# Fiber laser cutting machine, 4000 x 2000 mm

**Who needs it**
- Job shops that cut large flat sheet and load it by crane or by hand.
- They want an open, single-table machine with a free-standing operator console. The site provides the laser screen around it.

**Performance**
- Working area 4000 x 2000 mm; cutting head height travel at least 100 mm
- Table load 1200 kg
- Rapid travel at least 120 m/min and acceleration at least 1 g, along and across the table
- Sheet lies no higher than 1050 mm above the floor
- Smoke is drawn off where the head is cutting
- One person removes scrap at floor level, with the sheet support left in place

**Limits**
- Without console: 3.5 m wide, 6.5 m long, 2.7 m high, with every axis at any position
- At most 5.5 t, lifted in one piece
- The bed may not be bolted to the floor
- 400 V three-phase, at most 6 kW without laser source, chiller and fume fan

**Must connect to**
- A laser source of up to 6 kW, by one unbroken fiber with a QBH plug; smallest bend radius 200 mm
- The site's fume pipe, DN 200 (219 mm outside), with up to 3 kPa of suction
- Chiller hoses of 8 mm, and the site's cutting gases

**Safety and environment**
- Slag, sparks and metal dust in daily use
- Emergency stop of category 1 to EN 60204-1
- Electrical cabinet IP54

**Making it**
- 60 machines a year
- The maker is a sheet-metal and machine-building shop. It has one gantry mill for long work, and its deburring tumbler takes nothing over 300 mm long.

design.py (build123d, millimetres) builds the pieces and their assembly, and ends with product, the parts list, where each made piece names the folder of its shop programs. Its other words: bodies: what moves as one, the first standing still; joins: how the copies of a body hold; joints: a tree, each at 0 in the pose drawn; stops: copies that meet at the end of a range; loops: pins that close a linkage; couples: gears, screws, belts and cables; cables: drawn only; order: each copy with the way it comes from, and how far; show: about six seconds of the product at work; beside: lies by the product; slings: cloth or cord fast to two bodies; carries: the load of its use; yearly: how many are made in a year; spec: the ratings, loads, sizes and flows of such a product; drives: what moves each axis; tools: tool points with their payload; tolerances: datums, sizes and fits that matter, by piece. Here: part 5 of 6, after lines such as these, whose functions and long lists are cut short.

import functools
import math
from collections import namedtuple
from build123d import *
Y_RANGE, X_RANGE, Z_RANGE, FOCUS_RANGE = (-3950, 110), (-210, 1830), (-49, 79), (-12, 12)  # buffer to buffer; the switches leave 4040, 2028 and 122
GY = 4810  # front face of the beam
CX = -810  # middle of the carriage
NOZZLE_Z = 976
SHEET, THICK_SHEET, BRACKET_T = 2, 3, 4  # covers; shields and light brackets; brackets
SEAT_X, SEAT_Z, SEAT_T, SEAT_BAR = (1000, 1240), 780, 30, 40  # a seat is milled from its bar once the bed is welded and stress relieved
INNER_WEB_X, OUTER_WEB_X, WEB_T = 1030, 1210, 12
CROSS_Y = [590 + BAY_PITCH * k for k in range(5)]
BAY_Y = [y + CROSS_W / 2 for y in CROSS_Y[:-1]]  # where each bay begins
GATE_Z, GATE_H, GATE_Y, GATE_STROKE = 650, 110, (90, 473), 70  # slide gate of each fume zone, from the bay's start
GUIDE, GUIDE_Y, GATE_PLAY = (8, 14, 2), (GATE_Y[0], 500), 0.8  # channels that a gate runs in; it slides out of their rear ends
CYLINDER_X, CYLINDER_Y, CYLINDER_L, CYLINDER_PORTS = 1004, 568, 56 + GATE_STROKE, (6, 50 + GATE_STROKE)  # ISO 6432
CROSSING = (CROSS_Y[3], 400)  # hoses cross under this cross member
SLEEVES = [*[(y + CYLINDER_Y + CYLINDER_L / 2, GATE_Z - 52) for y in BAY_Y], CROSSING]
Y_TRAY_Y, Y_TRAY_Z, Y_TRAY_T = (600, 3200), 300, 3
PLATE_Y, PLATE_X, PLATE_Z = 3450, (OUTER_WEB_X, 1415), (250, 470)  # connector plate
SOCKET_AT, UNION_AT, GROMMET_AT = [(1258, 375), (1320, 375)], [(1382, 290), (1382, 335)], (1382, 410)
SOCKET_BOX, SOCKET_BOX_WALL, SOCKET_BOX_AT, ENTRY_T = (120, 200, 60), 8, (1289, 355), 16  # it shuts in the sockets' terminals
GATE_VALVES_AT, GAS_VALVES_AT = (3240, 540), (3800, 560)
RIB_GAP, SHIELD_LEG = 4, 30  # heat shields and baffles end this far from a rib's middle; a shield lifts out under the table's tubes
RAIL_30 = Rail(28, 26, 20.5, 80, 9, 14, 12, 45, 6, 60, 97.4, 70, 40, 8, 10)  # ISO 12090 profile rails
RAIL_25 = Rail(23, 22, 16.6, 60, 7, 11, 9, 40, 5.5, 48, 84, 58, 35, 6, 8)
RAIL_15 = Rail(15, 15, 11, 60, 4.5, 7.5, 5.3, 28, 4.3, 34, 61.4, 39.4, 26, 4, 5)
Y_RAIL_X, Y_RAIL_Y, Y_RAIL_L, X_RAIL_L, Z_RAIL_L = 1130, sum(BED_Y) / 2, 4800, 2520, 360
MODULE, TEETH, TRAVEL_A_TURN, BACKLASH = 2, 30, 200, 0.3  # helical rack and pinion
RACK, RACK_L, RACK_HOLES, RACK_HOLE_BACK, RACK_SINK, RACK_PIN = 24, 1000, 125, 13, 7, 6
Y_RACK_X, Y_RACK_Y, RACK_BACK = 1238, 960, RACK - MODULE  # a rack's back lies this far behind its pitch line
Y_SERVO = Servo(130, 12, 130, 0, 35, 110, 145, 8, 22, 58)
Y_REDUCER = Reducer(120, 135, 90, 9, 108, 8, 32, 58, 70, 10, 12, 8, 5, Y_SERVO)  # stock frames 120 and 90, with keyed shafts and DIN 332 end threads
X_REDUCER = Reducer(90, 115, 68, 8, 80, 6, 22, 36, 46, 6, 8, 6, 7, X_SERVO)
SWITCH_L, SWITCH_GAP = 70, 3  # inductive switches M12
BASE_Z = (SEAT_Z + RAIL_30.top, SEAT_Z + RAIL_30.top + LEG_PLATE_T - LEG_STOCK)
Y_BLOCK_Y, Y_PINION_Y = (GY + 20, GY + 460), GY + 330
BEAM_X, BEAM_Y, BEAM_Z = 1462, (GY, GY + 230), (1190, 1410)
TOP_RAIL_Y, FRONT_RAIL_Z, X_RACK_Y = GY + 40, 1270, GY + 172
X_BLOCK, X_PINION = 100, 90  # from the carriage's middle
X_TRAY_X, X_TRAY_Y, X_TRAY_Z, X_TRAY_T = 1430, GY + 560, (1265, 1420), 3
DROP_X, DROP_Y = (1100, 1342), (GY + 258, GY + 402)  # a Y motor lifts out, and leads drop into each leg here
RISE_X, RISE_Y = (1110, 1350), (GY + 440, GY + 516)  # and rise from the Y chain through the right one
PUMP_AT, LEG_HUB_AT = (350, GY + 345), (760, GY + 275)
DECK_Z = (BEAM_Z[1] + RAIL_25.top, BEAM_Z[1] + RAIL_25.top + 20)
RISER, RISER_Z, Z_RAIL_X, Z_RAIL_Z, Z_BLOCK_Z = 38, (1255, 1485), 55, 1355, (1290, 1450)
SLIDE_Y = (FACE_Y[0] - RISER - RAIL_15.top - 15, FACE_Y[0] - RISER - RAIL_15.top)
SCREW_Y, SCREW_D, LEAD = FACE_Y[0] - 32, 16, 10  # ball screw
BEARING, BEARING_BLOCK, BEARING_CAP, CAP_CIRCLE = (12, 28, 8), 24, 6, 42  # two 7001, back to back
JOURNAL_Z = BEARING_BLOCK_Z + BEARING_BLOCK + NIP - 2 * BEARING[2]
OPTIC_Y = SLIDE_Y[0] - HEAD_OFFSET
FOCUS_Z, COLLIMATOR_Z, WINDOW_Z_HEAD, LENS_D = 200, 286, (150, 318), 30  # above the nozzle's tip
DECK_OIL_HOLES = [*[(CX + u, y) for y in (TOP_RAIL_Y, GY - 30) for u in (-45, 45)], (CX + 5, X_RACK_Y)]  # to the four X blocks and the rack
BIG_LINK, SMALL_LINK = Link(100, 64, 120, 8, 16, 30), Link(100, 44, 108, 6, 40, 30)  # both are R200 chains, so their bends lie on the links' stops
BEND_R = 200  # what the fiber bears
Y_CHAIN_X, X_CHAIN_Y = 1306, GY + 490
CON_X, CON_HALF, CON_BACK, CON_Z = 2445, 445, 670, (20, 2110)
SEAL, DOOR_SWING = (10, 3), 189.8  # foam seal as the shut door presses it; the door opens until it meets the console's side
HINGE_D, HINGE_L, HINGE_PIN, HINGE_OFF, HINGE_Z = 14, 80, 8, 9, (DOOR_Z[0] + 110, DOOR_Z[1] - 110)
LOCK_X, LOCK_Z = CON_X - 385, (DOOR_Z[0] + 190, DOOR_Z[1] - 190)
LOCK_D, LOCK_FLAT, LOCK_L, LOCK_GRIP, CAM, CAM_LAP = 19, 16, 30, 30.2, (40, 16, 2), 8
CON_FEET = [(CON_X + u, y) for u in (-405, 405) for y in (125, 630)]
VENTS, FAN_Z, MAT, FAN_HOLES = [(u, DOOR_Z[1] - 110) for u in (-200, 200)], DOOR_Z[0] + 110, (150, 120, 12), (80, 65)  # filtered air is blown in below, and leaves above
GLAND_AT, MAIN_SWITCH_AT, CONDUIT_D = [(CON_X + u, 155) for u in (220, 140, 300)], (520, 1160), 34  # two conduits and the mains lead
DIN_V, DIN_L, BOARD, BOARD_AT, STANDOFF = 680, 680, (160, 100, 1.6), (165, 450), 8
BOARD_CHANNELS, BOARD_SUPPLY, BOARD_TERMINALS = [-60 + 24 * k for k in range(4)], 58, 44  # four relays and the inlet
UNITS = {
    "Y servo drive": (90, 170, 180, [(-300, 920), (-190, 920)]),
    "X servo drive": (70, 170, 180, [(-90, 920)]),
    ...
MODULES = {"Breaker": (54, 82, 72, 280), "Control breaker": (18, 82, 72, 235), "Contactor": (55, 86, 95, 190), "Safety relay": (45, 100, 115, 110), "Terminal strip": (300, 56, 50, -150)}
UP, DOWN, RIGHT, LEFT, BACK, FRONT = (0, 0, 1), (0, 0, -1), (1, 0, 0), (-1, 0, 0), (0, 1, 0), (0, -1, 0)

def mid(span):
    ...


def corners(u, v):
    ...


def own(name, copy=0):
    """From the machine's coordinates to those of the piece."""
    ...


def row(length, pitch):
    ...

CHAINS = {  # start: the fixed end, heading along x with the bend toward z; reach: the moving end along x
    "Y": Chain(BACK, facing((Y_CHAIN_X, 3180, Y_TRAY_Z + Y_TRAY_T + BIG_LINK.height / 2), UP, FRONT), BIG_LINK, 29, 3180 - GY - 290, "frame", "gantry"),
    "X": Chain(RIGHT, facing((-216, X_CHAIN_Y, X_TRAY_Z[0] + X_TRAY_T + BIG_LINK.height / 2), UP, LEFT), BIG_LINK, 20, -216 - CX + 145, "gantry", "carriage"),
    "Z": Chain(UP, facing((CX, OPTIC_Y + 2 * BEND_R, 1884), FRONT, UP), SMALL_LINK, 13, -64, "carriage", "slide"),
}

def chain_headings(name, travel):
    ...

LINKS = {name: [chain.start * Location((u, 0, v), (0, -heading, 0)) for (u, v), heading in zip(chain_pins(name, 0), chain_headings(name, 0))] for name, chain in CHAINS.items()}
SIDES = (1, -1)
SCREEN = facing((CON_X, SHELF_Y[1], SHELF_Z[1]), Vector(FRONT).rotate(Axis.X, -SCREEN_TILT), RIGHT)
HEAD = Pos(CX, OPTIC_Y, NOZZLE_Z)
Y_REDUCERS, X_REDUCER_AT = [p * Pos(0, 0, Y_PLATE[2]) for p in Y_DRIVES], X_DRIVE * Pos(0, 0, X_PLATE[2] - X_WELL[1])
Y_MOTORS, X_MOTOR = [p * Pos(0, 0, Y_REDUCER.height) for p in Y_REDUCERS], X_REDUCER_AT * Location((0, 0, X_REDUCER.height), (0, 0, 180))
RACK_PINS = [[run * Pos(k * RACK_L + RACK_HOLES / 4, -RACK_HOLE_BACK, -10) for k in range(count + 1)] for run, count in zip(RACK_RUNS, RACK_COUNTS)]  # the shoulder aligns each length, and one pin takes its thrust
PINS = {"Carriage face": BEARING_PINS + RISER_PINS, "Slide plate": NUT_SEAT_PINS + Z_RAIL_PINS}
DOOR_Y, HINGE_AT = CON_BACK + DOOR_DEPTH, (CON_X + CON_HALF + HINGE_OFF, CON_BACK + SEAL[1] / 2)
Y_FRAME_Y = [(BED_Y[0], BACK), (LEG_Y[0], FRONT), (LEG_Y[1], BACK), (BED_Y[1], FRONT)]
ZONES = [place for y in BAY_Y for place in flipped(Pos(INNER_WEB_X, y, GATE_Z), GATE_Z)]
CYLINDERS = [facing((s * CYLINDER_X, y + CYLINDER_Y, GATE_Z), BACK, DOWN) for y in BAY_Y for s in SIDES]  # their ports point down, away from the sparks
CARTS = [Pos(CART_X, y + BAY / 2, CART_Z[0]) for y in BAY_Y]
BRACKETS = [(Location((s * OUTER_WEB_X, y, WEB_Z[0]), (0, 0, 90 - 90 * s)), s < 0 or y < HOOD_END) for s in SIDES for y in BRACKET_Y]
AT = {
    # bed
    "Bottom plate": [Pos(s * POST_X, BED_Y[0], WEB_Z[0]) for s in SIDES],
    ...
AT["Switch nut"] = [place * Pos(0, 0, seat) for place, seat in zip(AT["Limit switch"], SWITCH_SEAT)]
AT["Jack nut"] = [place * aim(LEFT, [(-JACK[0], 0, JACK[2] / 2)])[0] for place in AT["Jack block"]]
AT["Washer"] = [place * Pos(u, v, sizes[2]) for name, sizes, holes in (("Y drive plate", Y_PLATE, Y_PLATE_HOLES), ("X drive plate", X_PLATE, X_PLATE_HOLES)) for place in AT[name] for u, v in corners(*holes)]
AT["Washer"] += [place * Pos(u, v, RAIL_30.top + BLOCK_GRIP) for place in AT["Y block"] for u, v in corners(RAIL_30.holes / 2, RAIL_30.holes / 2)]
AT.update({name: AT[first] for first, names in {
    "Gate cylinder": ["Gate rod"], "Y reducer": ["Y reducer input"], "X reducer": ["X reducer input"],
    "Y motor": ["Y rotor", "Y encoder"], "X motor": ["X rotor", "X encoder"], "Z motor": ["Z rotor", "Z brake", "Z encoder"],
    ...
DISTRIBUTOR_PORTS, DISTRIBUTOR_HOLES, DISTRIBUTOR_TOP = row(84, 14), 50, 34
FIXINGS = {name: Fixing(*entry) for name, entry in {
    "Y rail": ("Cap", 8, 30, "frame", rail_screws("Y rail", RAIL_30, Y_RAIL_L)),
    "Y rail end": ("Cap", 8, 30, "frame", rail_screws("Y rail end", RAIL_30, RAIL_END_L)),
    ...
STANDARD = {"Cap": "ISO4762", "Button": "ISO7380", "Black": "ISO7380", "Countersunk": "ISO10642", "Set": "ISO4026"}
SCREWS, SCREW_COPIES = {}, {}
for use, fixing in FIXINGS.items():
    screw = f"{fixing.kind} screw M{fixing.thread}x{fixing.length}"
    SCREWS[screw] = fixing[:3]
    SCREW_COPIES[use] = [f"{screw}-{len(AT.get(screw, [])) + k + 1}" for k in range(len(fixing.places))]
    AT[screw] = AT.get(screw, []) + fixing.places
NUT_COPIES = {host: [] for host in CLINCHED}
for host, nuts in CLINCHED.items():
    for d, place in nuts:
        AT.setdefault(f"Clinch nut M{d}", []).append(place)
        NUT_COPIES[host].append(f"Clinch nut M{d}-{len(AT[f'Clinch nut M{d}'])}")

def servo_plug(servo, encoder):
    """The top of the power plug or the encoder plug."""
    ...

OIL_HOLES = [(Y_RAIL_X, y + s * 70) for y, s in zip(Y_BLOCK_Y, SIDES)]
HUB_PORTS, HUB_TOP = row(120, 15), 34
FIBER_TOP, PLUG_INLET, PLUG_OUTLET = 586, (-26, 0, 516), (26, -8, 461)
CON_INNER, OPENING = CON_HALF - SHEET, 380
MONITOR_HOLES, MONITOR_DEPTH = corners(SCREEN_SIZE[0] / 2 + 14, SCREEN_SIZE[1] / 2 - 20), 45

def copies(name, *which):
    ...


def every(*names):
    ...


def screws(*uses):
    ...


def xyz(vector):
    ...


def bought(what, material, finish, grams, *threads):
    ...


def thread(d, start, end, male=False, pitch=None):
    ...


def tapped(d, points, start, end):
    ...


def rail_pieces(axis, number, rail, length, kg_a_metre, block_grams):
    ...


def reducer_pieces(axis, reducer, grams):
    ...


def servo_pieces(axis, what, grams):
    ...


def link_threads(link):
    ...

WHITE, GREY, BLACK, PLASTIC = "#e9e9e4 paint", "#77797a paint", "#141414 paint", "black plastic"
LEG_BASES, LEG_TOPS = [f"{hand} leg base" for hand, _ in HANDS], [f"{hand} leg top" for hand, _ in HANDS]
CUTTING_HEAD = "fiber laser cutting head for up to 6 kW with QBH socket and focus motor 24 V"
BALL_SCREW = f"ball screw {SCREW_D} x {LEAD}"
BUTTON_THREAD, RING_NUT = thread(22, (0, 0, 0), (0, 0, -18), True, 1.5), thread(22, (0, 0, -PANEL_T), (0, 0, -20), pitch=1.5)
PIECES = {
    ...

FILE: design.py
    **rail_pieces("Z", 15, RAIL_15, Z_RAIL_L, 1.45, 180),
    "Rack": bought(f"helical rack module {MODULE}, {RACK} x {RACK} x {RACK_L}, hardened and ground, grade 6", "steel", "steel", 4000),
    "Short rack": bought(f"helical rack module {MODULE}, {RACK} x {RACK} x {RACK_L // 2}, hardened and ground, grade 6", "steel", "steel", 2000),
    "Pinion": bought(f"helical pinion module {MODULE}, {TEETH} teeth, bore {Y_REDUCER.shaft} with keyway, hardened and ground, grade 6", "steel", "steel", 800),
    "Carriage pinion": bought(f"helical pinion module {MODULE}, {TEETH} teeth, bore {X_REDUCER.shaft} with keyway, hardened and ground, grade 6", "steel", "steel", 670),
    **reducer_pieces("Y", Y_REDUCER, (5300, 1900, 600)),
    **reducer_pieces("X", X_REDUCER, (2000, 1200, 400)),
    **servo_pieces("Y", "AC servo motor 1.5 kW 400 V, 7.2 / 21.5 N m, 2000 / 4000 rpm, 23-bit encoder", (5400, 2000, 300)),
    **servo_pieces("X", "AC servo motor 750 W 400 V, 2.4 / 7.2 N m, 3000 / 6000 rpm, 23-bit encoder", (1800, 800, 150)),
    **servo_pieces("Z", "AC servo motor 400 W 400 V, 1.27 / 3.8 N m, 3000 / 6000 rpm, 23-bit encoder, spring brake 24 V", (850, 380, 100, 420)),
    "Y buffer": bought("cellular polyurethane buffer 63 x 63, M12, 550 J", "rubber", "black rubber", 220, thread(12, (0, 0, 0), (0, 0, -14), True)),
    "X buffer": bought("cellular polyurethane buffer 48 x 30 x 50, M8, 200 J", "rubber", "black rubber", 80, thread(8, (0, 0, 0), (0, 0, -12), True)),
    "Stop ring": bought("polyurethane buffer ring 18 x 28 x 10", "rubber", "black rubber", 4),
    "Limit switch": bought("inductive proximity switch M12, 24 V, 4 mm", "brass", "nickel", 30, thread(12, (0, 0, 0), (0, 0, SWITCH_L - 6), True, 1)),
    "Oil pump": bought("timed lubrication pump 24 V 12 W, 0.6 l, with level switch and seven metered outlets", "PC", "#c9c2a6 plastic", 1100),
    "Oil distributor": bought("metering oil distributor, five outlets", "aluminium", "aluminium", 130),
    "Sensor hub": bought("sensor hub 24 V, eight M8 ports", "PA6", PLASTIC, 160),
    "Screw bearing": bought("angular contact ball bearing 7001", "steel", "steel", 12),
    "Bearing inner ring": bought("angular contact ball bearing 7001", "steel", "steel", 9),
    "Lock nut": bought("precision lock nut M12 x 1", "steel", "blackened steel", 12, thread(12, (0, 0, 0), (0, 0, 12), pitch=1)),
    "Ball screw": bought(BALL_SCREW, "steel", "steel", 370, thread(12, (0, 0, 2 * BEARING[2] - 2), (0, 0, 30), True, 1)),
    "Ball nut": bought(BALL_SCREW, "steel", "steel", 230),
    "Coupling": bought("clamping bellows coupling 10 / 14, 6 N m", "aluminium", "aluminium", 55, *[thread(3, (11.5, 0.75, z), (11.5, 9, z)) for z in (6.5, 33.5)]),
    "Height amplifier": bought("capacitive height sensor amplifier 24 V", "aluminium", BLACK, 120),
    "Head body": bought(CUTTING_HEAD, "aluminium", BLACK, 5200),
    "Window drawer": bought(CUTTING_HEAD, "aluminium", BLACK, 150),
    "Protective window": bought(CUTTING_HEAD, "glass", "clear", 8),
    "Focus cell": bought(CUTTING_HEAD, "aluminium", BLACK, 35),
    "Lens": bought(CUTTING_HEAD, "glass", "clear", 10),
    "Ceramic ring": bought(CUTTING_HEAD, "ceramic", "white plastic", 10),
    "Nozzle": bought(CUTTING_HEAD, "copper", "copper", 22),
    "Fiber plug": bought("QBH fiber plug, water-cooled, with bayonet clip", "stainless steel", "steel", 200),
    "Chain link": bought("drag chain link 48 x 100, R200", "PA6-GF30", PLASTIC, 190),
    "Chain end": bought("drag chain end bracket 48 x 100 with brass inserts", "PA6-GF30", PLASTIC, 220, *link_threads(BIG_LINK)),
    "Z chain link": bought("drag chain link 32 x 88, pitch 100, R200", "PA6-GF30", PLASTIC, 140),
    "Z chain end": bought("drag chain end bracket 32 x 88 with brass inserts", "PA6-GF30", PLASTIC, 170, *link_threads(SMALL_LINK)),
    "Keyboard": bought("USB keyboard", "ABS", "#8a8480 plastic", 600),
    "Monitor": bought("panel monitor 24 inch, 24 V 30 W", "steel", "#4a4a48 plastic", 6500, *tapped(5, MONITOR_HOLES, 0, -8)),
    "Push button": bought("push button head 22 mm, green", "PA6", "#2f9e3a plastic", 20, BUTTON_THREAD),
    "Stop button": bought("emergency stop head 22 mm, mushroom 40, twist to release", "PA6", "#d01818 plastic", 35, BUTTON_THREAD),
    "Button contacts": bought("contact block 1 NO 24 V with ring nut", "PA6", PLASTIC, 25, RING_NUT),
    "Stop contacts": bought("contact block 2 NC 24 V with ring nut", "PA6", PLASTIC, 35, RING_NUT),
    "Main switch": bought("main switch handle, lockable", "PA6", "#d01818 plastic", 60, BUTTON_THREAD),
    "Main contacts": bought("main switch body 3-pole 400 V 32 A with ring nut", "PA6", PLASTIC, 190, RING_NUT),
    "Cable gland": bought("cable gland M32", "PA6", PLASTIC, 30, thread(32, (0, 0, 0), (0, 0, -11), True, 1.5)),
    "Gland nut": bought("gland lock nut M32", "PA6", PLASTIC, 6, thread(32, (0, 0, -SHEET), (0, 0, -9), pitch=1.5)),
    "Conduit gland": bought(f"conduit gland M40 for conduit {CONDUIT_D}", "PA6", PLASTIC, 45, thread(40, (0, 0, 0), (0, 0, -11), True, 1.5)),
    "Conduit nut": bought("gland lock nut M40", "PA6", PLASTIC, 9, thread(40, (0, 0, -SHEET), (0, 0, -9), pitch=1.5)),
    "Cabinet fan": bought("filter fan 120, 24 V 6 W, blowing in", "PA6", PLASTIC, 380, *tapped(4, corners(*FAN_HOLES), 0, 12)),
    "DIN rail": bought("DIN rail 35 x 7.5", "steel", "zinc steel", 230),
    "Y servo drive": bought("servo drive 400 V, 5.4 / 17 A, quick stop, dynamic brake, safe torque off", "ABS", "#30343a plastic", 2300),
    "X servo drive": bought("servo drive 400 V, 3.5 / 11 A, quick stop, dynamic brake, safe torque off", "ABS", "#30343a plastic", 1700),
    "Z servo drive": bought("servo drive 400 V, 1.9 / 5.5 A, quick stop, dynamic brake, brake output, safe torque off", "ABS", "#30343a plastic", 1200),
    "Line filter": bought("line filter three-phase 400 V 20 A", "steel", "zinc steel", 1100),
    "Braking resistor": bought("aluminium-housed braking resistor 75 ohm, 2 kJ a stop", "aluminium", "aluminium", 480),
    "Power supply": bought("power supply 24 V 14.6 A, enclosed", "aluminium", "aluminium", 800),
    "Height controller": bought("capacitive height controller 24 V", "aluminium", BLACK, 450),
    "Computer": bought("industrial computer 24 V 60 W with motion card and 0-10 V output", "aluminium", BLACK, 3000),
    "Breaker": bought("circuit breaker 3-pole 400 V C20, with DIN rail clip", "PA6", "white plastic", 350),
    "Control breaker": bought("circuit breaker 1-pole 230 V C6, with DIN rail clip", "PA6", "white plastic", 120),
    "Contactor": bought("contactor 3-pole 400 V 25 A, coil 24 V, with DIN rail clip", "PA6", "white plastic", 530),
    "Safety relay": bought("two-channel safety relay 24 V with instant and 0.5 s off-delayed contacts, with DIN rail clip", "PA6", "#e3c418 plastic", 330),
    "Terminal strip": bought("terminal blocks 500 V 24 A with fuse and earth terminals and DIN rail clip", "PA6", "#8a8d90 plastic", 450),
    **{name: {"bought": f"{STANDARD[kind]} M{d}x{length}", **({"finish": "blackened steel"} if kind == "Black" else {})} for name, (kind, d, length) in SCREWS.items()},
}
for name, which in (("Right leg base", (0, 1)), ("Left leg base", (2, 3)), ("Carriage deck", (4, 5, 6)), ("Carriage face", (7, 8, 9))):
    PIECES[name]["threads"] = [thread(12, *[(own(name) * AT["Switch nut"][k] * Pos(0, 0, z)).position for z in (0, -20)], pitch=1) for k in which]

# ================================================================ what moves as one
CHAIN_COPIES = {
    "Y": ["Chain end-1", *every("Chain link")[:CHAINS["Y"].count - 2], "Chain end-2"],
    "X": ["Chain end-3", *every("Chain link")[CHAINS["Y"].count - 2:], "Chain end-4"],
    "Z": ["Z chain end-1", *every("Z chain link"), "Z chain end-2"],
}


def link_body(name, k):
    chain = CHAINS[name]
    return chain.fixed if k == 0 else chain.moving if k == chain.count - 1 else f"{name} link {k}"


def free_links(name):
    return range(1, CHAINS[name].count - 1)


def link_turns(name, travel):
    headings = chain_headings(name, travel)
    return {link_body(name, k): headings[k] - headings[k - 1] for k in free_links(name)}


GATES = [f"gate {k + 1}" for k in range(len(ZONES))]
LOCKS = [f"lock {k + 1}" for k in range(len(LOCK_Z))]
Y_DRIVE_WASHERS, X_DRIVE_WASHERS, BLOCK_WASHERS = every("Washer")[:8], every("Washer")[8:12], every("Washer")[12:]
SEAT_RACK_PINS, BEAM_RACK_PINS = every("Rack pin")[:-len(RACK_PINS[2])], every("Rack pin")[-len(RACK_PINS[2]):]
PIN_HOSTS = [host for host, places in PINS.items() for _ in places]
PIN_COPIES = {host: [copy for copy, other in zip(every("Datum pin"), PIN_HOSTS) if other == host] for host in PINS}
BODIES = {
    "frame": [],
    "gantry": [
        *every("Y block", *LEG_BASES, *LEG_TOPS, "Leg rib", "Leg web", "Chain hanger", "Buffer plate", "Y drive plate", "Y reducer", "Y motor", "Y encoder", "Right leg shell", "Left leg shell", "Leg lid", "Leg cover"),
        *every("Beam", "Beam dowel", "X rail", "X stop", "X buffer", "X trip", "X tray", "Right end plate", "Left end plate", "Oil pump", "Left bellows", "Right bellows"),
        *copies("Jack block", 1, 2), *copies("Limit switch", 1, 2, 3, 4), *copies("Switch nut", 1, 2, 3, 4), *copies("Rack", 9, 10), "Short rack-3",
        *copies("Y bellows frame", 2, 3, 6, 7), *copies("X bellows frame", 1, 4), "Sensor hub-1", *copies("Jack nut", 1, 2), *Y_DRIVE_WASHERS, *BLOCK_WASHERS, *BEAM_RACK_PINS, "Earth lug-2",
    ],
    "carriage": [
        *every("X block", "Carriage deck", "Carriage face", "Carriage dowel", "Gusset", "Striker", "Pinion guard", "X drive plate", "X reducer", "X motor", "X encoder", "Chain mast", "Rear chain bracket"),
        *every("Left housing panel", "Right housing panel", "Housing hood", "Prow", "Prow trim", "Trim cap"),
        *every("Riser", "Z block", "Bearing block", "Bearing cap", "Screw bearing", "End block", "Stop ring", "Motor plate", "Z motor", "Z brake", "Z encoder"),
        "Jack block-3", *every("Limit switch")[4:], *every("Switch nut")[4:], *copies("X bellows frame", 2, 3), "Sensor hub-2", "Jack nut-3", *X_DRIVE_WASHERS, "Earth lug-3",
        "Oil distributor-1", *PIN_COPIES["Carriage face"],
    ],
    "slide": [*every("Slide plate", "Z rail", "Ball nut", "Nut seat", "Switch flag", "Front chain bracket", "Height amplifier", "Head body", "Window drawer", "Protective window", "Nozzle", "Ceramic ring", "Fiber plug"), "Lens-2", "Earth lug-4", *PIN_COPIES["Slide plate"]],
    "focus": ["Focus cell-1", "Lens-1"],
    "right pinion": ["Pinion-1", "Y reducer output-1", "Pinion washer-1"],
    "left pinion": ["Pinion-2", "Y reducer output-2", "Pinion washer-2"],
    "X pinion": ["Carriage pinion-1", "X reducer output-1", "Carriage pinion washer-1"],
    "right rotor": ["Y rotor-1", "Y reducer input-1"],
    "left rotor": ["Y rotor-2", "Y reducer input-2"],
    "X rotor": ["X rotor-1", "X reducer input-1"],
    "Z screw": every("Ball screw", "Bearing inner ring", "Lock nut", "Coupling", "Z rotor"),
    **{gate: [f"Gate-{k}", f"Gate rod-{k}", *copies("Rod nut", 2 * k - 1, 2 * k)] for k, gate in enumerate(GATES, 1)},
    **{f"cart {k}": [f"Scrap cart-{k}", *every("Cart castor")[4 * k - 4:4 * k]] for k in range(1, len(CARTS) + 1)},
    "door": [*every("Console door", "Cabinet fan", "Filter mat", "Hinge sleeve", "Lock barrel", "Barrel nut"), "Earth lug-6"],
    **{lock: [plug] for lock, plug in zip(LOCKS, every("Lock plug"))},
}
for use, fixing in FIXINGS.items():
    BODIES[fixing.body] += SCREW_COPIES[use]
for host, nuts in NUT_COPIES.items():
    next((members for members in BODIES.values() if f"{host}-1" in members), BODIES["frame"]).extend(nuts)
for name, links in CHAIN_COPIES.items():
    for k, copy in enumerate(links):
        BODIES.setdefault(link_body(name, k), []).append(copy)


def joint(name, kind, on, moves, at, axis, span=None):
    return {"name": name, "type": kind, "on": on, "moves": moves, "at": xyz(at), "axis": xyz(axis), **({"range": list(span)} if span else {})}


RACK_DRIVES = [("right", "gantry", "Y", 1, "Rack-1"), ("left", "gantry", "Y", -1, "Short rack-2"), ("X", "carriage", "X", -1, "Rack-9")]
JOINTS = [
    joint("Y", "slide", "frame", "gantry", (0, mid(Y_BLOCK_Y), BASE_Z[0]), BACK, Y_RANGE),
    joint("X", "slide", "gantry", "carriage", (CX, TOP_RAIL_Y, DECK_Z[0]), RIGHT, X_RANGE),
    joint("Z", "slide", "carriage", "slide", (CX, SLIDE_Y[1], mid(Z_BLOCK_Z)), UP, Z_RANGE),
    joint("focus", "slide", "slide", "focus", (CX, OPTIC_Y, NOZZLE_Z + FOCUS_Z), UP, FOCUS_RANGE),
    joint("Z screw", "hinge", "carriage", "Z screw", (CX, SCREW_Y, JOURNAL_Z + BEARING[2]), UP),
    *[joint(f"{who} {part}", "hinge", on, f"{who} {part}", at.position + Vector(0, 0, z), UP) for (who, on, *_), at in zip(RACK_DRIVES, [*Y_REDUCERS, X_REDUCER_AT]) for part, z in (("pinion", 20), ("rotor", 160))],
    *[joint(gate, "slide", "frame", gate, place.position, BACK, (0, GATE_STROKE)) for gate, place in zip(GATES, AT["Gate cylinder"])],
    *[{**joint(f"cart {k}", "slide", "frame", f"cart {k}", cart.position, LEFT, (0, 2300)), "loose": True} for k, cart in enumerate(CARTS, 1)],
    {**joint("door", "hinge", "frame", "door", (*HINGE_AT, HINGE_Z[0]), DOWN, (0, DOOR_SWING)), "after": {lock: 90 for lock in LOCKS}},
    *[joint(lock, "hinge", "door", lock, place.position, BACK, (0, 90)) for lock, place in zip(LOCKS, AT["Lock plug"])],
]
LOOPS = []
for name, chain in CHAINS.items():
    axis, parked = -chain.start.y_axis.direction, link_turns(name, 0)
    for k in free_links(name):
        body = link_body(name, k)
        JOINTS.append({**joint(body, "hinge", link_body(name, k - 1), body, LINKS[name][k].position, axis, (-parked[body], chain.link.turn - parked[body])), "limp": True})
    LOOPS.append({"between": [body, chain.moving], "at": xyz(LINKS[name][k + 1].position), "axis": xyz(axis)})

COUPLES = [{"follows": "Z screw", "drive": "Z", "ratio": -360 / LEAD, "between": ["Ball screw-1", "Ball nut-1"], "unit": True}]
for (who, _, axis, sense, rack_copy), reducer in zip(RACK_DRIVES, (Y_REDUCER, Y_REDUCER, X_REDUCER)):
    (wheel, output), hub = BODIES[f"{who} pinion"][:2], BODIES[f"{who} rotor"][1]
    COUPLES.append({"follows": f"{who} pinion", "drive": axis, "ratio": sense * 360 / TRAVEL_A_TURN, "between": [wheel, rack_copy]})
    COUPLES.append({"follows": f"{who} rotor", "drive": f"{who} pinion", "ratio": reducer.ratio, "between": [hub, output], "unit": True})

STOPS = [{"joint": name, "at": at, "between": [moving, fixed]} for name, at, moving, fixed in [
    ("Y", Y_RANGE[0], "Buffer plate-1", "Y buffer-1"), ("Y", Y_RANGE[1], "Buffer plate-2", "Y buffer-2"),
    ("X", X_RANGE[0], "Striker-1", "X buffer-1"), ("X", X_RANGE[1], "Striker-1", "X buffer-2"),
    ("Z", Z_RANGE[0], "Ball nut-1", "Stop ring-1"), ("Z", Z_RANGE[1], "Ball nut-1", "Stop ring-2"),
    *[("focus", at, "Focus cell-1", "Head body-1") for at in FOCUS_RANGE],
    ("door", 0, "Console door-1", "Door seal-1"), ("door", DOOR_SWING, "Console door-1", "Console right side-1"),
    *[(gate, at, f"Gate rod-{k}", f"Gate cylinder-{k}") for k, gate in enumerate(GATES, 1) for at in (0, GATE_STROKE)],
]]

# 96 % through reducer and rack, 90 % through the ball screw; the two Y motors are kept in step by their drives; the gates have 6 bar
DRIVES = [
    *[{"joint": "Y", "by": [f"Y motor-{k}", f"Y rotor-{k}"], "rated": 1085, "peak": 3240, "speed": 2333} for k in (1, 2)],
    {"joint": "X", "by": ["X motor-1", "X rotor-1"], "rated": 505, "peak": 1520, "speed": 2333},
    {"joint": "Z", "by": ["Z motor-1", "Z rotor-1"], "rated": 715, "peak": 2145, "speed": 500, "brake": True},
    {"joint": "focus", "by": ["Head body-1", "Focus cell-1"], "rated": 20, "peak": 40, "speed": 100},
    *[{"joint": gate, "by": [f"Gate cylinder-{k}", f"Gate rod-{k}"], "rated": 100, "peak": 120, "speed": 200} for k, gate in enumerate(GATES, 1)],
]


# ================================================================ joins
def join(kind, these, those):
    """Each of these to its share of those."""
    these, those = ([group] if isinstance(group, str) else group for group in (these, those))
    return [[copy, those[k * len(those) // len(these)], kind] for k, copy in enumerate(these)]


def alternate(name, count):
    """The right and the left copy in turn."""
    return every(name) * count


SEATS, CONSOLE_SIDES = ["Right seat-1", "Left seat-1"], ["Console left side-1", "Console right side-1"]
BRACKET_COPIES = [(f"{'Tall' if tall else 'Low'} bracket-{sum(other == tall for _, other in BRACKETS[:k + 1])}") for k, (_, tall) in enumerate(BRACKETS)]
JOINS = [
    # bed, table and legs: MAG fillet welds; the chain hanger goes on after its leg is milled
    *join("weld", every("Inner web"), every("Bottom plate")), *join("weld", every("Outer web"), every("Bottom plate")),
    *join("weld", every("Inner web"), SEATS), *join("weld", every("Outer web"), SEATS),
    *join("weld", every("End cap"), alternate("Outer web", 2)),
    *[pair for web in every("Inner web") for pair in join("weld", every("Cross member", "Duct channel", "Duct lid"), web)],
    *join("weld", every("Duct lid", "Exhaust spigot"), "Duct channel-1"),
    *join("weld", every("Post"), every("Bottom plate")), *join("weld", every("Foot plate"), every("Post")),
    *join("weld", BRACKET_COPIES, every("Outer web")),
    *join("weld", every("Front arm"), copies("End cap", 1, 2)),
    *join("weld", BRACKET_COPIES[:4], "Y tray-1"),
    *join("weld", "Connector plate-1", "Outer web-1"), *join("weld", "Socket box-1", "Connector plate-1"),
    *join("weld", every("Long funnel wall"), copies("Cross member", 1, 2, 2, 3, 3, 4, 4, 5)),
    *join("weld", every("Short funnel wall"), alternate("Inner web", len(BAY_Y))),
    *join("weld", every("Gate guide"), alternate("Inner web", len(BAY_Y))),
    *join("weld", every("Hose sleeve"), every("Inner web")), *join("weld", every("Hose sleeve"), every("Outer web")),
    *[pair for beam in every("Table side") for pair in join("weld", every("Table front", "Table back"), beam)],
    *[pair for beam in ("Table front-1", "Table back-1") for pair in join("weld", every("Slat rib"), beam)],
    *join("weld", every("Leg rib"), every(*LEG_BASES)), *join("weld", every("Leg rib"), every(*LEG_TOPS)), *join("weld", every("Leg rib"), every("Leg web")),
    *join("weld", "Chain hanger-1", "Right leg base-1"),
    *join("weld", every("Cart castor"), every("Scrap cart")),
    # covers and console: TIG tacks, ground flush; the cabinet's outer seams and the entry plate's edge are welded all round, to keep out dust and water
    *join("weld", every("Front cheek", "Front top", "Corner liner", "Panel bar"), "Front frame-1"), *join("weld", every("Front cheek"), "Front top-1"),
    *join("weld", "Trim cap-1", "Prow trim-1"), *join("weld", every("Leg lid"), every("Right leg shell", "Left leg shell")),
    *[pair for wall in CONSOLE_SIDES for pair in join("weld", every("Console front", "Console back", "Console floor", "Mounting rail"), wall)],
    *join("weld", every("Console back", "Console bay", "Shelf", "Entry plate"), "Console front-1"),
    *join("weld", every("Console bay", "Keyboard well"), "Shelf-1"),
    *join("weld", every("Weld nut"), "Console floor-1"), *join("weld", every("Lock keeper"), "Console back-1"),
    *join("weld", every("Hinge pin"), "Console right side-1"), *join("weld", every("Hinge sleeve"), "Console door-1"),
    # trims are on foam tape; bellows and filter mats are on hook-and-loop tape, and peel off
    *join("glue", every("Filter mat"), "Console door-1"), *join("glue", "Door seal-1", "Console back-1"),
    *join("glue", every("Corner strip"), every("Corner liner")), *join("glue", "Prow trim-1", "Prow-1"),
    *join("glue", copies("Y bellows frame", 1, 2, 5, 6), every("Front bellows")), *join("glue", copies("Y bellows frame", 3, 4, 7, 8), every("Rear bellows")),
    *join("glue", every("X bellows frame"), every("Left bellows", "Right bellows")),
    # the rest
    *join("press", SEAT_RACK_PINS, SEATS), *join("press", BEAM_RACK_PINS, "Beam-1"), *[pair for host, pins in PIN_COPIES.items() for pair in join("press", pins, f"{host}-1")],
    *join("press", every("Sleeve bush"), copies("Hose sleeve", len(SLEEVES), 2 * len(SLEEVES)) * 2),
    *join("glue", every("Stop ring"), ["End block-1", "Bearing block-1"]),
    *join("press", every("Beam dowel"), every(*LEG_TOPS)), *join("press", every("Carriage dowel"), "Carriage deck-1"),
    *join("press", every("Ball transfer"), "Table front-1"), *join("press", every("Standoff"), "Mounting plate-1"),
    *[pair for host, nuts in NUT_COPIES.items() for pair in join("press", nuts, f"{host}-1")],
    *join("snap", every("Side cap"), every("Front cheek")),
    *join("clamp", every("Y reducer input", "X reducer input"), every("Y rotor", "X rotor")),
    *join("clamp", ["Coupling-1"] * 2, ["Ball screw-1", "Z rotor-1"]),
    *join("clamp", every(*MODULES), "DIN rail-1"), *join("clamp", "Fiber plug-1", "Head body-1"),
    *join("rests", every("Heat shield"), every("Cross member")), *join("rests", every("Middle heat shield"), every("Cross member")),
    *[pair for rib in copies("Slat rib", 1, 4) for pair in join("rests", every("Slat", "Baffle slat"), rib)],  # they lie in all four ribs
    *join("rests", every("Foot plate"), every("Levelling block")),
    *join("rests", "Keyboard-1", "Keyboard well-1"),
]


# ================================================================ order of assembly
def put(what, way=UP, travel=100):
    return {"put": [what] if isinstance(what, str) else what, "from": xyz(way), "travel": travel}


def lead_in(what, *path):
    return {"put": [what] if isinstance(what, str) else what, "path": [xyz(move) for move in path]}


def group(name, first, *steps):
    return {"group": name, "steps": [{"put": [first] if isinstance(first, str) else first}, *steps]}


def axial(names, sense=1, travel=100):
    """Each copy comes in along its own axis; those that share a direction go in one step."""
    ways = {}
    for copy in names:
        name, k = copy.rsplit("-", 1)
        ways.setdefault(tuple(xyz(AT[name][int(k) - 1].z_axis.direction * sense)), []).append(copy)
    return [put(members, way, travel) for way, members in ways.items()]


def drive_in(*uses):
    return [step for use in uses for step in axial(SCREW_COPIES[use], travel=FIXINGS[use].length + 2)]

def in_turn(names, way=UP, travel=100):
    """Neighbours that touch go in separately."""
    return [put(names[k::2], way, travel) for k in (0, 1)]


def mirror_pair(right, left, way, travel=100):
    return [put(right, way, travel), put(left, (-way[0], *way[1:]), travel)]


def lay_chain(name):
    return [{"put": [copy], "in_place": "opened"} for copy in CHAIN_COPIES[name]]


def halves(names):
    return names[:len(names) // 2], names[len(names) // 2:]


def rack_drive(who, axis, k, away):
    """Reducer, plate, pinion and motor are built on the bench; the pinion goes into mesh sideways."""
    def share(use):
        return SCREW_COPIES[use][4 * k - 4:4 * k]

    wheel, _, washer = BODIES[f"{who} pinion"][:3]
    return [
        group(
            f"{who} drive", [f"{axis} reducer{part}-{k}" for part in ("", " output", " input")],
            put(f"{axis} drive plate-{k}", DOWN), put(share(f"{axis} reducer"), DOWN, 30),
            put(wheel, DOWN, 70), put(washer, DOWN, 20), *drive_in(f"{who} pinion"),
            put([f"{axis} {part}-{k}" for part in ("motor", "rotor", "encoder")]), put(share(f"{axis} motor"), UP, 30),
            put(screws(f"{who} collar"), FIXINGS[f"{who} collar"].places[0].z_axis.direction),
        ),
        lead_in(f"@{who} drive", Vector(away) * 5, (0, 0, 450)),
    ]


def with_nuts(host, *out, first=()):
    """The sheet with its clinch nuts pressed in; out is their way past its flanges."""
    return group(host, f"{host}-1", *first, *[lead_in(step["put"], Vector(step["from"]) * 12, *out) for step in axial(NUT_COPIES[host])])


def earth(who, k, *out):
    way = AT["Earth lug"][k - 1].z_axis.direction * 20
    return [lead_in(f"Earth lug-{k}", way, *out), lead_in(screws(f"{who} earth"), way, *out)]


def side_member(who, k):
    sleeves = halves(every("Hose sleeve"))[k - 1]
    return group(f"{who} side member", f"Bottom plate-{k}", put(f"Inner web-{k}"), put(f"Outer web-{k}"), put(SEATS[k - 1]), *axial(sleeves, travel=200))


def gate_drive(k):
    """Gate and cylinder go into their bay from above, and slide forward into place; the shield covers them."""
    out = [(100 * (-1) ** k, 0, 0), (0, 0, 400)]
    return [
        lead_in(f"Gate-{k}", (0, GUIDE_Y[1] - GATE_Y[0] + 3, 0), *out),
        group(f"cylinder {k}", [f"Gate cylinder-{k}", f"Gate rod-{k}"], put(f"Cylinder bracket-{k}", FRONT, 170), put(f"Nose nut-{k}", FRONT, 120), put(f"Rod nut-{2 * k - 1}", FRONT, 30)),
        lead_in(f"@cylinder {k}", (0, 30, 0), *out), lead_in(screws("cylinder")[2 * k - 2:2 * k], *out), lead_in(f"Rod nut-{2 * k}", (0, -20, 0), *out),
        lead_in(f"Gate shield-{k}", *out), lead_in(screws("gate shield")[2 * k - 2:2 * k], *out),
    ]


def leg(hand, k):
    hanger = [put("Chain hanger-1", DOWN)] if k == 1 else []
    return group(f"{hand} leg", f"{hand} leg base-1", put(copies("Leg rib", 2 * k - 1, 2 * k)), put(f"Leg web-{k}", UP, 350), put(f"{hand} leg top-1"), *hanger, put(f"Beam dowel-{k}"))


ORDER = [
    # weld the bed
    side_member("right", 1), side_member("left", 2), {"put": ["@right side member"]},
    put(every("Cross member", "Duct channel"), LEFT), put("Duct lid-1", LEFT, 2100), put("@left side member", LEFT),
    put("Exhaust spigot-1", BACK), put(copies("End cap", 1, 2), FRONT), put(copies("End cap", 3, 4), BACK),
    *mirror_pair(*halves(BRACKET_COPIES), RIGHT), put(every("Front arm"), FRONT), lead_in("Y tray-1", (20, 0, 0), (0, 0, 700)), group("connector plate", "Connector plate-1", put("Socket box-1", FRONT)), put("@connector plate", RIGHT, 300),
    put(every("Short funnel wall")[0::2], LEFT, 300), put(every("Short funnel wall")[1::2], RIGHT, 300), put(every("Long funnel wall"), DOWN, 600),
    put(every("Post"), DOWN), put(every("Foot plate"), DOWN),
    *[lead_in(every("Gate guide")[2 * k::4] + every("Gate guide")[2 * k + 1::4], Vector(way) * 100, (0, 0, 400)) for k, way in enumerate((LEFT, RIGHT))],
    # stress relieve it at 600 C, mill its seats and shoulders in one holding, drill seats and brackets from one datum, paint it, stand it on its feet and fit it out
    put(every("Levelling block"), DOWN),
    put(every("Duct hatch"), DOWN), *drive_in("hatch"),
    *[step for k in range(1, len(ZONES) + 1) for step in gate_drive(k)],
    *[lead_in(f"Sleeve bush-{k}", place.z_axis.direction * 20, (0, 0, -500)) for k, place in enumerate(AT["Sleeve bush"], 1)],
    *axial(every("Socket", "Source socket", "Water union", "Fiber grommet", "Gate valves", "Gas valves"), travel=60), *drive_in("socket", "valves"),
    lead_in(every("Nose nut")[len(ZONES):], (0, -80, 0), (400, 0, 0)), *earth("bed", 1, (300, 0, 0)),
    group("socket lid", "Socket lid-1", put(every("Cable entry"), FRONT), *drive_in("cable entry")), lead_in("@socket lid", (0, -10, 0), (400, 0, 0)), lead_in(screws("socket lid"), (0, -30, 0), (400, 0, 0)),
    # Y rails, racks and blocks; each length of rack is pushed to its shoulder, set by a gauge rack, screwed down and pinned
    put(every("Y rail")), put(every("Rail clamp")), *drive_in("rail clamp", "Y rail"),
    *in_turn(every("Rack")[:8]), put(copies("Short rack", 1, 2)), *drive_in("Y rack"), put(SEAT_RACK_PINS),
    lead_in(copies("Y block", 1, 3), (0, 740, 0), (0, 0, 200)), lead_in(copies("Y block", 2, 4), (0, 300, 0), (0, 0, 200)), put(every("Y rail end")), *drive_in("Y rail end"),
    put(every("Y stop", "Y trip")), *drive_in("Y stop", "Y trip"), put(copies("Y buffer", 1, 3), BACK, 20), put(copies("Y buffer", 2, 4), FRONT, 20),
    # table
    group("table", "Table side-1", put(every("Table front", "Table back"), LEFT), put("Table side-2", LEFT), put(every("Slat rib"), UP, 200), put(every("Ball transfer"))),
    put("@table", UP, 200), put(screws("table"), UP, 200),
    *[lead_in([*copies("Heat shield", 2 * k - 1, 2 * k), f"Middle heat shield-{k}"], (0, 0, SHIELD_LEG + 2), (0, 140 if k == 1 else -140, 0), (0, 0, 300)) for k in range(1, len(CROSS_Y) + 1)],
    put(every("Slat", "Baffle slat"), UP, 200), put("Rear deck-1"), *drive_in("deck"),
    # legs and their drives
    leg("Right", 1), put("@Right leg", UP, 300), leg("Left", 2), put("@Left leg"),
    *[lead_in(BLOCK_WASHERS[4 * k:4 * k + 4], (0, 0, 20), (0, 150 if k % 2 else -150, 0), (0, 0, 400)) for k in range(4)], *drive_in("Y block"), *axial(every("Buffer plate"), travel=30), *drive_in("buffer plate"),
    *rack_drive("right", "Y", 1, RIGHT), *rack_drive("left", "Y", 2, LEFT), put(copies("Jack block", 1, 2)), put(Y_DRIVE_WASHERS, UP, 400),
    *drive_in("Y jack block", "Y jack", "Y drive"), *axial(copies("Jack nut", 1, 2)),
    *[lead_in(copies(name, k, k + 2), (0, 0, 80), (0, y, 0), (0, 0, 400)) for name in ("Limit switch", "Switch nut") for k, y in ((1, -100), (2, 100))],
    *[step for k, host in enumerate(("Right leg shell", "Left leg shell"), 1) for step in (with_nuts(host, (0, 0, -400), first=[put(f"Leg lid-{k}")]), put(f"@{host}", UP, 400))], *drive_in("leg shell"),
    # beam
    group(
        "beam", "Beam-1", *axial(every("X rail")), *drive_in("X rail"), *in_turn(copies("Rack", 9, 10)), put("Short rack-3"), *drive_in("X rack"), put(BEAM_RACK_PINS),
        put(copies("X block", 1, 2), RIGHT, 2300), put(copies("X block", 3, 4), LEFT, 700),
        *[step for k in (1, 2) for step in (group(f"X stop {k}", f"X stop-{k}", *axial([f"X buffer-{k}"], travel=20)), put(f"@X stop {k}"))],
        put(every("X trip")), *drive_in("X stop", "X trip"), *earth("beam", 2),
    ),
    put("@beam"), *[lead_in(bolts, (0, 0, -130), (s * 400, 0, 0)) for bolts, s in zip(halves(screws("beam")), SIDES)],
    *lay_chain("Y"), *drive_in("Y chain foot", "Y chain head"),
    *mirror_pair(*every("Leg cover"), RIGHT, 200), *drive_in("leg cover"),
    with_nuts("X tray"), put("@X tray", BACK), *drive_in("X tray"), put(["Oil pump-1", "Sensor hub-1"], UP, 200), *drive_in("oil pump", "leg hub"),
    # Z unit and carriage, on the bench
    group("upper bearing", "Bearing block-1", *[put([f"Screw bearing-{k}", f"Bearing inner ring-{k}"], UP, 30) for k in (1, 2)], put("Bearing cap-1"), *drive_in("bearing cap"), put("Stop ring-2", DOWN)),
    group("end block", "End block-1", put("Stop ring-1")), group("face", "Carriage face-1", *axial(PIN_COPIES["Carriage face"])),
    group(
        "carriage", "Slide plate-1", *axial(PIN_COPIES["Slide plate"]), put(every("Z rail"), BACK), *drive_in("Z rail"), put(copies("Z block", 2, 4), DOWN, 350), put(copies("Z block", 1, 3), DOWN, 200),
        put("Nut seat-1", BACK), *drive_in("nut seat"), put(["Ball screw-1", "Ball nut-1"], UP, 150), *drive_in("ball nut"),
        put("@upper bearing"), put("Lock nut-1", UP, 50), put(every("Riser"), BACK), put("@face", BACK), put("@end block", DOWN, 230), *drive_in("Z block", "bearing block", "end block"),
        put("Coupling-1"), put("Motor plate-1"), *drive_in("motor plate"), put(every("Z motor", "Z rotor", "Z brake", "Z encoder")), *drive_in("Z motor"), put(screws("coupling"), RIGHT, 200),
        group("deck", "Carriage deck-1", put(every("Carriage dowel"), FRONT), put("Pinion guard-1", DOWN), *drive_in("guard")), put("@deck", BACK), *drive_in("face"),
        put(every("Gusset")), *drive_in("gusset foot", "gusset face"), put("Striker-1", DOWN), *drive_in("striker"),
        put("Switch flag-1", RIGHT), *drive_in("flag"), *earth("carriage", 3, (0, 0, 200)), *earth("slide", 4),
    ),
    put("@carriage", UP, 400), *drive_in("top block", "front block"),
    *axial(every("Limit switch")[4:], travel=80), *axial(every("Switch nut")[4:], travel=50),
    *rack_drive("X", "X", 1, BACK), put("Jack block-3"), put(X_DRIVE_WASHERS, UP, 400), *drive_in("X jack block", "X jack", "X drive"), *axial(["Jack nut-3"]),
    put(["Sensor hub-2", "Oil distributor-1"]), put("Chain mast-1"), put("Rear chain bracket-1", BACK, 50), put(["Front chain bracket-1", "Height amplifier-1"], FRONT),
    *drive_in("carriage hub", "distributor", "mast", "rear bracket", "front bracket", "amplifier"),
    put(every("Head body", "Window drawer", "Protective window", "Focus cell", "Lens", "Nozzle", "Ceramic ring"), FRONT), *drive_in("head"), lead_in("Fiber plug-1", (0, 0, 50), (0, -200, 0)),
    # chains, housing and bellows
    with_nuts("Right housing panel"), with_nuts("Left housing panel"), *mirror_pair("@Right housing panel", "@Left housing panel", RIGHT), *drive_in("housing"),
    *lay_chain("X"), *lay_chain("Z"), *drive_in("X chain foot", "X chain head", "Z chain foot", "Z chain head"),
    put("Housing hood-1", BACK, 600), *drive_in("hood"),
    group("trim", "Prow trim-1", put("Trim cap-1")), put("Prow-1", FRONT), *drive_in("prow"), put("@trim", FRONT, 200),
    with_nuts("Right end plate"), with_nuts("Left end plate"), *mirror_pair("@Right end plate", "@Left end plate", RIGHT), *drive_in("end plate"),
    *[lead_in(copies("X bellows frame", k, k + 2), (x, 0, 0), (0, 0, 900)) for k, x in ((1, 20), (2, -20))], *drive_in("end frame", "housing frame"), put(every("Left bellows", "Right bellows"), UP, 320),
    *[lead_in(copies("Y bellows frame", k, k + 4), Vector(way) * 150, (0, 0, 1600)) for k, (_, way) in enumerate(Y_FRAME_Y, 1)],
    *[lead_in(screws(use)[2 * k:2 * k + 2], FIXINGS[use].places[2 * k].z_axis.direction * 150, (0, 0, 1600)) for use in ("fixed frame", "leg frame") for k in range(4)],
    put(every("Front bellows", "Rear bellows")),
    # covers
    group(
        "front cover", "Front frame-1", put(every("Front cheek"), BACK), put(every("Corner liner"), UP, 600), put("Front top-1"), put(every("Panel bar"), BACK),
        put("Front panel-1", BACK), *drive_in("front panel"), put("Corner strip-1", (1, -1, 0)), put("Corner strip-2", (-1, -1, 0)), *axial(every("Side cap")),
    ),
    put("@front cover", FRONT, 600), *drive_in("front cover", "front lip", "front sill"),
    *mirror_pair(["Side cover-1", *every("Low cover")], every("Side cover")[1:], (1, 0, 0.4), 200), *mirror_pair(*halves(every("Skirt")), RIGHT), *mirror_pair(*halves(every("Side inset")), RIGHT), *drive_in("cover top", "inset"),
    group("rear cover", "Rear cover-1", put(copies("Stop button", 2, 3), BACK), put(copies("Stop contacts", 2, 3), FRONT)), put("@rear cover", BACK), *drive_in("rear cover"),
    *[step for k in range(1, len(CARTS) + 1) for step in (group(f"cart {k}", f"Scrap cart-{k}", put(every("Cart castor")[4 * k - 4:4 * k], DOWN)), put(f"@cart {k}", LEFT, 2400))],
    # console
    with_nuts("Mounting plate"), with_nuts("Console door"),
    group(
        "control panel", "@Mounting plate", put(every("Standoff"), FRONT), put(every("DIN rail", "Relay board", *UNITS), BACK), *drive_in("DIN rail", "board", "units"), put(every(*MODULES), BACK),
    ),
    group(
        "screen", "Screen panel-1", *axial(every("Monitor"), -1), *drive_in("monitor"), *axial([*every("Push button"), "Stop button-1"]), *axial([*every("Button contacts"), "Stop contacts-1"], -1),
    ),
    group(
        "door", "@Console door", put(every("Filter mat"), FRONT, 150), put("Cabinet fan-1", FRONT, 150), *drive_in("fan"), *earth("door", 6, (0, -100, 0)),
        put(every("Lock barrel"), BACK), put(every("Barrel nut"), FRONT, 150), put(every("Lock plug"), FRONT, 150),
    ),
    group("shelf", "Shelf-1", put("Keyboard well-1", DOWN), put("Console bay-1", DOWN)),
    with_nuts("Console front", (0, 400, 0), first=[put("Entry plate-1", BACK)]), group("console back", "Console back-1", put(every("Lock keeper"), BACK)),
    group(
        "console", "Console left side-1", put("@Console front", RIGHT), put(every("Mounting rail"), RIGHT), put("Console floor-1", BACK), put("Console right side-1", RIGHT), put("@console back", BACK),
        put("@shelf", FRONT), put(every("Weld nut"), DOWN), put(every("Console foot"), DOWN, 130),
        *[lead_in(f"Console foot nut-{k}", (0, 0, 40), (CON_X - x, 450 - y, 0), (0, 0, 200), (0, 400, 0)) for k, (x, y) in enumerate(CON_FEET, 1)],
        *[lead_in(what, AT["Lead entry"][0].z_axis.direction * 70, (0, 0, -200), (0, 400, 0)) for what in ("Lead entry-1", screws("lead entry"))], put("Lead grommet-1"), *earth("console", 5, (-200, 0, 0), (0, 400, 0)),
        *axial(every("Main switch", "Cable gland", "Conduit gland")), lead_in("Main contacts-1", (-200, 0, 0), (0, 0, -300), (0, 400, 0)), lead_in(every("Gland nut", "Conduit nut"), (0, -40, 0), (0, 0, 200), (0, 300, 0)),
        put("@control panel", BACK, 500), *drive_in("mounting plate"), put("@screen", SCREEN.z_axis.direction), *drive_in("screen panel"),
        put("Door seal-1", BACK), lead_in("@door", (CAM_LAP + 2, 0, 0), (0, 200, 0)), *[put([f"Hinge pin-{k}", f"Hinge sleeve-{k}"], RIGHT) for k in (1, 2)], put("Keyboard-1"),
    ),
    put("@console", RIGHT),
]


# ================================================================ cables and hoses
def point(body, at, way):
    return [body, xyz(at), xyz(way)]


def lay(body, radius, *corner_points):
    """Straight runs with round corners."""
    p = [Vector(q) for q in corner_points]
    ways = [(b - a).normalized() for a, b in zip(p, p[1:])]
    room = [(b - a).length * (1 if k in (0, len(ways) - 1) else 0.5) - 1 for k, (a, b) in enumerate(zip(p, p[1:]))]
    stops = [point(body, p[0], ways[0])]
    for k in range(1, len(ways)):
        setback = min(radius * math.tan(math.radians(ways[k - 1].get_angle(ways[k])) / 2), room[k - 1], room[k])
        stops += [point(body, p[k] - ways[k - 1] * setback, ways[k - 1]), point(body, p[k] + ways[k] * setback, ways[k])]
    return [*stops, point(body, p[-1], ways[-1])]


def cable(d, finish, *runs):
    return {"d": d, "finish": finish, "through": [stop for run in runs for stop in run]}


def spot(place, *local):
    return (place * Pos(*local)).position


def level(at, z):
    return (at.X, at.Y, z)


def in_chain(name, v, w):
    return [point(link_body(name, k), spot(link, CHAINS[name].link.pitch / 2, v, w), link.x_axis.direction) for k, link in enumerate(LINKS[name])]


def to_the_tray(v, w, wider=0):
    """Through the Y chain, up the right leg and over into the tray."""
    x, y, z = Y_CHAIN_X + v, X_CHAIN_Y + w, Y_TRAY_Z + Y_TRAY_T + BIG_LINK.height / 2 + 2 * BEND_R - w
    r = BEND_R + w + wider
    slant = r * math.sqrt(0.5)
    return [
        *in_chain("Y", v, w),
        point("gantry", (x, y - r, z), BACK), point("gantry", (x, y - r + slant, z + r - slant), Vector(0, 1, 1).normalized()), point("gantry", (x, y, z + r), UP),
        point("gantry", (x, y, TRAY_LANE_Z - BEND_R), UP), point("gantry", (Y_CHAIN_X - BEND_R, y, TRAY_LANE_Z + v), LEFT),
    ]


def to_the_carriage(v, w):
    """The bundle turns a quarter in the tray and goes on through the X chain."""
    lane_z, half = CHAINS["X"].start.position.Z, math.sqrt(0.5)
    return [
        *to_the_tray(v, w),
        point("gantry", (600, X_CHAIN_Y + (w - v) * half, TRAY_LANE_Z + (w + v) * half), LEFT), point("gantry", (100, X_CHAIN_Y - v, lane_z + w), LEFT),
        *in_chain("X", v, w),
    ]


def from_socket(k, v, w):
    x, z = SOCKET_AT[k]
    return [point("frame", (x + 0.7 * w, y, z + 0.8 * v), FRONT) for y in (PLATE_Y - 16, ENTRY_Y)]


def x_chain_end(v, w):
    return spot(LINKS["X"][-1], BIG_LINK.pitch, v, w)


def to_the_head(v, w, lane, layer=0):
    start, foot = x_chain_end(v, w), spot(LINKS["Z"][0], 0, lane, layer)
    return [*to_the_carriage(v, w), *lay("carriage", BEND_R, start, (foot.X, start.Y, start.Z), level(foot, start.Z), foot), *in_chain("Z", lane, layer)]


def fiber_way():
    """It lies just outside each chain's middle, changes to the far lane in the tray, and has a wider bend into the leg, so no bend is under BEND_R."""
    w, far = -7, LANES[0]
    x_run, z_run = in_chain("X", far, w), in_chain("Z", HEAD_LANES[0], w)
    start, end = Vector(x_run[-1][1]), Vector(z_run[0][1])
    gap, lead = end - start, (end - start).dot(Vector(RIGHT) + Vector(UP))
    tangent = (math.sqrt(lead ** 2 + 2 * gap.length ** 2) - lead) / 2  # of two arcs that meet
    first, second = start + Vector(RIGHT) * tangent, end - Vector(UP) * tangent
    return [
        *[point("frame", (GROMMET_AT[0], PLATE_Y + y, GROMMET_AT[1]), FRONT) for y in (8, -6)], *to_the_tray(LANES[-1], w, 12),
        point("gantry", (600, X_CHAIN_Y + 35, TRAY_LANE_Z + 32), LEFT), point("gantry", (50, X_CHAIN_Y - far, CHAINS["X"].start.position.Z + w), LEFT),
        *x_run, point("carriage", (first + second) / 2, (second - first).normalized()), *z_run, *down_to(spot(HEAD, 0, 0, FIBER_TOP)),
    ]


def lug(k, beyond=0):
    return spot(AT["Earth lug"][k], 20 + beyond, 0, 3.5)


def from_bed_earth(v):
    return lay("frame", 16, lug(0), lug(0, 30), (Y_CHAIN_X + v, lug(0).Y, lug(0, 30).Z), (Y_CHAIN_X + v, lug(0).Y - 60, lug(0, 30).Z))


def down_to(at):
    return [point("slide", at, DOWN)]


def y_motor_lead(k, encoder, v, w):
    plug, y = spot(Y_MOTORS[k], servo_plug(Y_SERVO, encoder)), X_CHAIN_Y - 72 - 14 * encoder
    start, z = Vector(Y_CHAIN_X - BEND_R - 20, X_CHAIN_Y + w, TRAY_LANE_Z + v), TRAY_LANE_Z + v
    way = [(start.X - 130, start.Y, z), (start.X - 130, plug.Y, z)] if k == 0 else [(start.X - 60, start.Y, z), (start.X - 200, y, z), (plug.X + 300, y, z), (plug.X + 150, plug.Y, z)]
    return [*from_socket(encoder, v, w), *to_the_tray(v, w), *lay("gantry", 45, start, *way, level(plug, z), plug)]


def carriage_motor_lead(motor, servo, encoder, v, w):
    plug, start, z = spot(motor, servo_plug(servo, encoder)), x_chain_end(v, w), 1820 + 16 * encoder
    x = max(plug.X, CX + 75)
    return [*from_socket(encoder, v, w), *to_the_carriage(v, w), *lay("carriage", 45, start, (x, start.Y, start.Z), (x, 5170, z), level(plug, z), plug)]


def hub_port(hub, k):
    return spot(AT["Sensor hub"][hub], HUB_PORTS[k], 0, HUB_TOP)


def switch_end(k, beyond=0):
    return spot(AT["Limit switch"][k], 0, 0, SWITCH_L + beyond)


def y_switch_lead(k):
    end, port, z = switch_end(k), hub_port(0, 3 - k), TRAY_LANE_Z + 50 + 6 * k
    rise = Vector(math.copysign(DROP_X[0] + 20, end.X), DROP_Y[k % 2] + (20, -20)[k % 2], z)
    return lay("gantry", 20, end, level(end, 1000), level(rise, 1000), rise, level(port, z), port)


def oil_line(s, k):
    """Down a leg to its two blocks, and to the teeth of its rack."""
    z, nipple, drip = TRAY_LANE_Z - 30 + 6 * k, BASE_Z[0] - 10, (s * (Y_RACK_X + 12), RISE_Y[0] + 5)
    outlet = Vector(PUMP_AT[0] + 45 * s, PUMP_AT[1] + 12 * k + 24 * (s > 0) - 10, z)
    drop = Vector(s * (DROP_X[0] + 45), outlet.Y, z)
    if k == len(OIL_HOLES):
        return lay("gantry", 14, outlet, drop, level(drop, 950), (*drip, 950), (*drip, nipple + 5), (s * Y_RACK_X, drip[1], SEAT_Z + RACK + 3))
    x, y = OIL_HOLES[k]
    return lay("gantry", 14, outlet, drop, level(drop, 950), (s * x, y, 950), (s * x, y, nipple), (s * x, Y_BLOCK_Y[k] + SIDES[k] * RAIL_30.block_l / 2, nipple))


def distributor_port(k):
    return spot(AT["Oil distributor"][0], DISTRIBUTOR_PORTS[k], 0, DISTRIBUTOR_TOP)


def oil_feed(v):
    """From the pump through the X chain to the carriage's distributor."""
    z, end, inlet = CHAINS["X"].start.position.Z, x_chain_end(v, 0), distributor_port(2)
    tray = lay("gantry", 30, (PUMP_AT[0] - 45, PUMP_AT[1] + 32, z), (200, PUMP_AT[1] + 32, z), (0, X_CHAIN_Y - v, z), (-100, X_CHAIN_Y - v, z))
    return [*tray, *in_chain("X", v, 0), *lay("carriage", 25, end, (inlet.X, end.Y, end.Z), level(inlet, 1600), inlet)]


def carriage_oil_line(k):
    """Through the deck to the inner end of an X block, or to the teeth of the rack."""
    port, (x, y) = distributor_port((0, 5, 1, 4, 3)[k]), DECK_OIL_HOLES[k]
    low, nipple = FRONT_RAIL_Z if y < GY else BEAM_Z[1] + RACK + 4, CX + math.copysign(X_BLOCK - RAIL_25.block_l / 2, x - CX)
    return lay("carriage", 12, port, level(port, 1530), (x, y, 1530), (x, y, low), *([] if y == X_RACK_Y else [(nipple, y, low)]))


def gate_hose(zone, end):
    """From one end of a cylinder through the bay's sleeve to its valve."""
    bay, s = zone // 2, SIDES[zone % 2]
    port, (y, z) = spot(CYLINDERS[zone], 20, 0, CYLINDER_PORTS[end]), SLEEVES[bay]
    y, z, lane = y + 8 * end - 4, z + 8 * end - 4, z + 8 * end - 4 + 24 * (bay in (0, 3))
    valve = Vector(s * (OUTER_WEB_X + 25), GATE_VALVES_AT[0] + row(88, 22)[(1, 0, 3, 2)[bay]] + (8 * end - 4) * (1 if bay < 2 else -1), GATE_VALVES_AT[1] + 28)
    climb = [(valve.X, y + math.copysign(run, valve.Y - y), height) for run, height in ((60, z), (180, lane))] if lane > z else []
    return lay("frame", 20, port, level(port, z), (port.X, y, z), (valve.X, y, z), *climb, level(valve, lane), valve)


def across_the_bed(dy):
    """From the right side through both side members to the left valves."""
    x, y, z = OUTER_WEB_X + 24, CROSSING[0] + dy, CROSSING[1]
    end = Vector(-x, GATE_VALVES_AT[0] + 2 * dy, GATE_VALVES_AT[1] - 28)
    return lay("frame", 20, (x, y, GAS_VALVES_AT[1] - 25), (x, y, z), (-x, y, z), level(end, z), end)


def terminal(name, u=0, copy=0):
    if name in MODULES:
        return spot(AT[name][0], u, 0, MODULES[name][2])
    return spot(AT[name][copy], u, 12 - UNITS[name][1] / 2, UNITS[name][2])


def board_terminal(u, edge=-1):
    return spot(AT["Relay board"][0], u, edge * BOARD_TERMINALS, BOARD[2] + 8)


def into_panel(start, end, y):
    """The last run of a lead, down the back of the cabinet to a terminal."""
    return [(start.X, y, start.Z), (end.X, y, end.Z), end]


def trunk(k):
    """A conduit over the floor, from its plug on the bed to its gland on the console."""
    (x, z), (gland_x, gland_z), y, low = SOCKET_AT[k], GLAND_AT[k], PLATE_Y + 290 - 60 * k, CONDUIT_D / 2
    floor = [(x, y, low), (1750 - 70 * k, y, low), (gland_x, CON_BACK + 900, low), (gland_x, CON_BACK + 450, low), (gland_x, CON_BACK + 180, gland_z)]
    return lay("frame", 110, (x, PLATE_Y + 96, z), (x, y, z), *floor, (gland_x, CON_BACK, gland_z))


def conduit_mouth(k, lead):
    """Where one of a conduit's leads comes out in the console."""
    return spot(AT["Conduit gland"][k] * Rot(0, 0, 45 * lead), 9, 0, -11)


def from_entry(k, u, v):
    x, z = SOCKET_AT[k]
    return [(x + u, y, z + v) for y in (PLATE_Y - 16, ENTRY_Y - 20)]


def rear_stop(k, u):
    """A terminal of a rear stop button, and a point ahead of it."""
    end = spot(AT["Stop contacts"][k], 0, 0, -60) + Vector(u, 0, 0)
    return [end + Vector(0, -35, 0), end]


def over_the_hinge(start, *on_door):
    """From the terminal strip to the door, with a loop beside the hinges."""
    loop = Vector(CON_X + OPENING - 20, CON_BACK - 30, on_door[0][2] - 120)
    return [*lay("frame", 20, start, start + Vector(0, 230, 0), loop + Vector(0, -40, 0), loop), *lay("door", 20, *on_door)]


TRAY_LANE_Z, ENTRY_Y = X_TRAY_Z[0] + 65, PLATE_Y - SOCKET_BOX[2] - BRACKET_T - ENTRY_T
LANES, OUT, IN = row(92, 11.5), -11, 11  # across a chain, and its two layers
POWER, SIGNAL, SENSOR, WATER, AIR, EARTH = "#d9631a plastic", "#2e7d3a plastic", "black rubber", "#2f62b8 plastic", "#2f62b8 plastic", "#b9c22a plastic"
NEUTRAL = "#7fb2e5 plastic"
HEAD_LANES = row(78, 13)
AMPLIFIER_PLUGS = [spot(AT["Height amplifier"][0], -12, v, 22) for v in (38, -38)]
GAS_OUT = Vector(OUTER_WEB_X + 24, GAS_VALVES_AT[0] - 115, GAS_VALVES_AT[1])
DRIVE_UNITS = [("Y servo drive", 0), ("Y servo drive", 1), ("X servo drive", 0), ("Z servo drive", 0)]
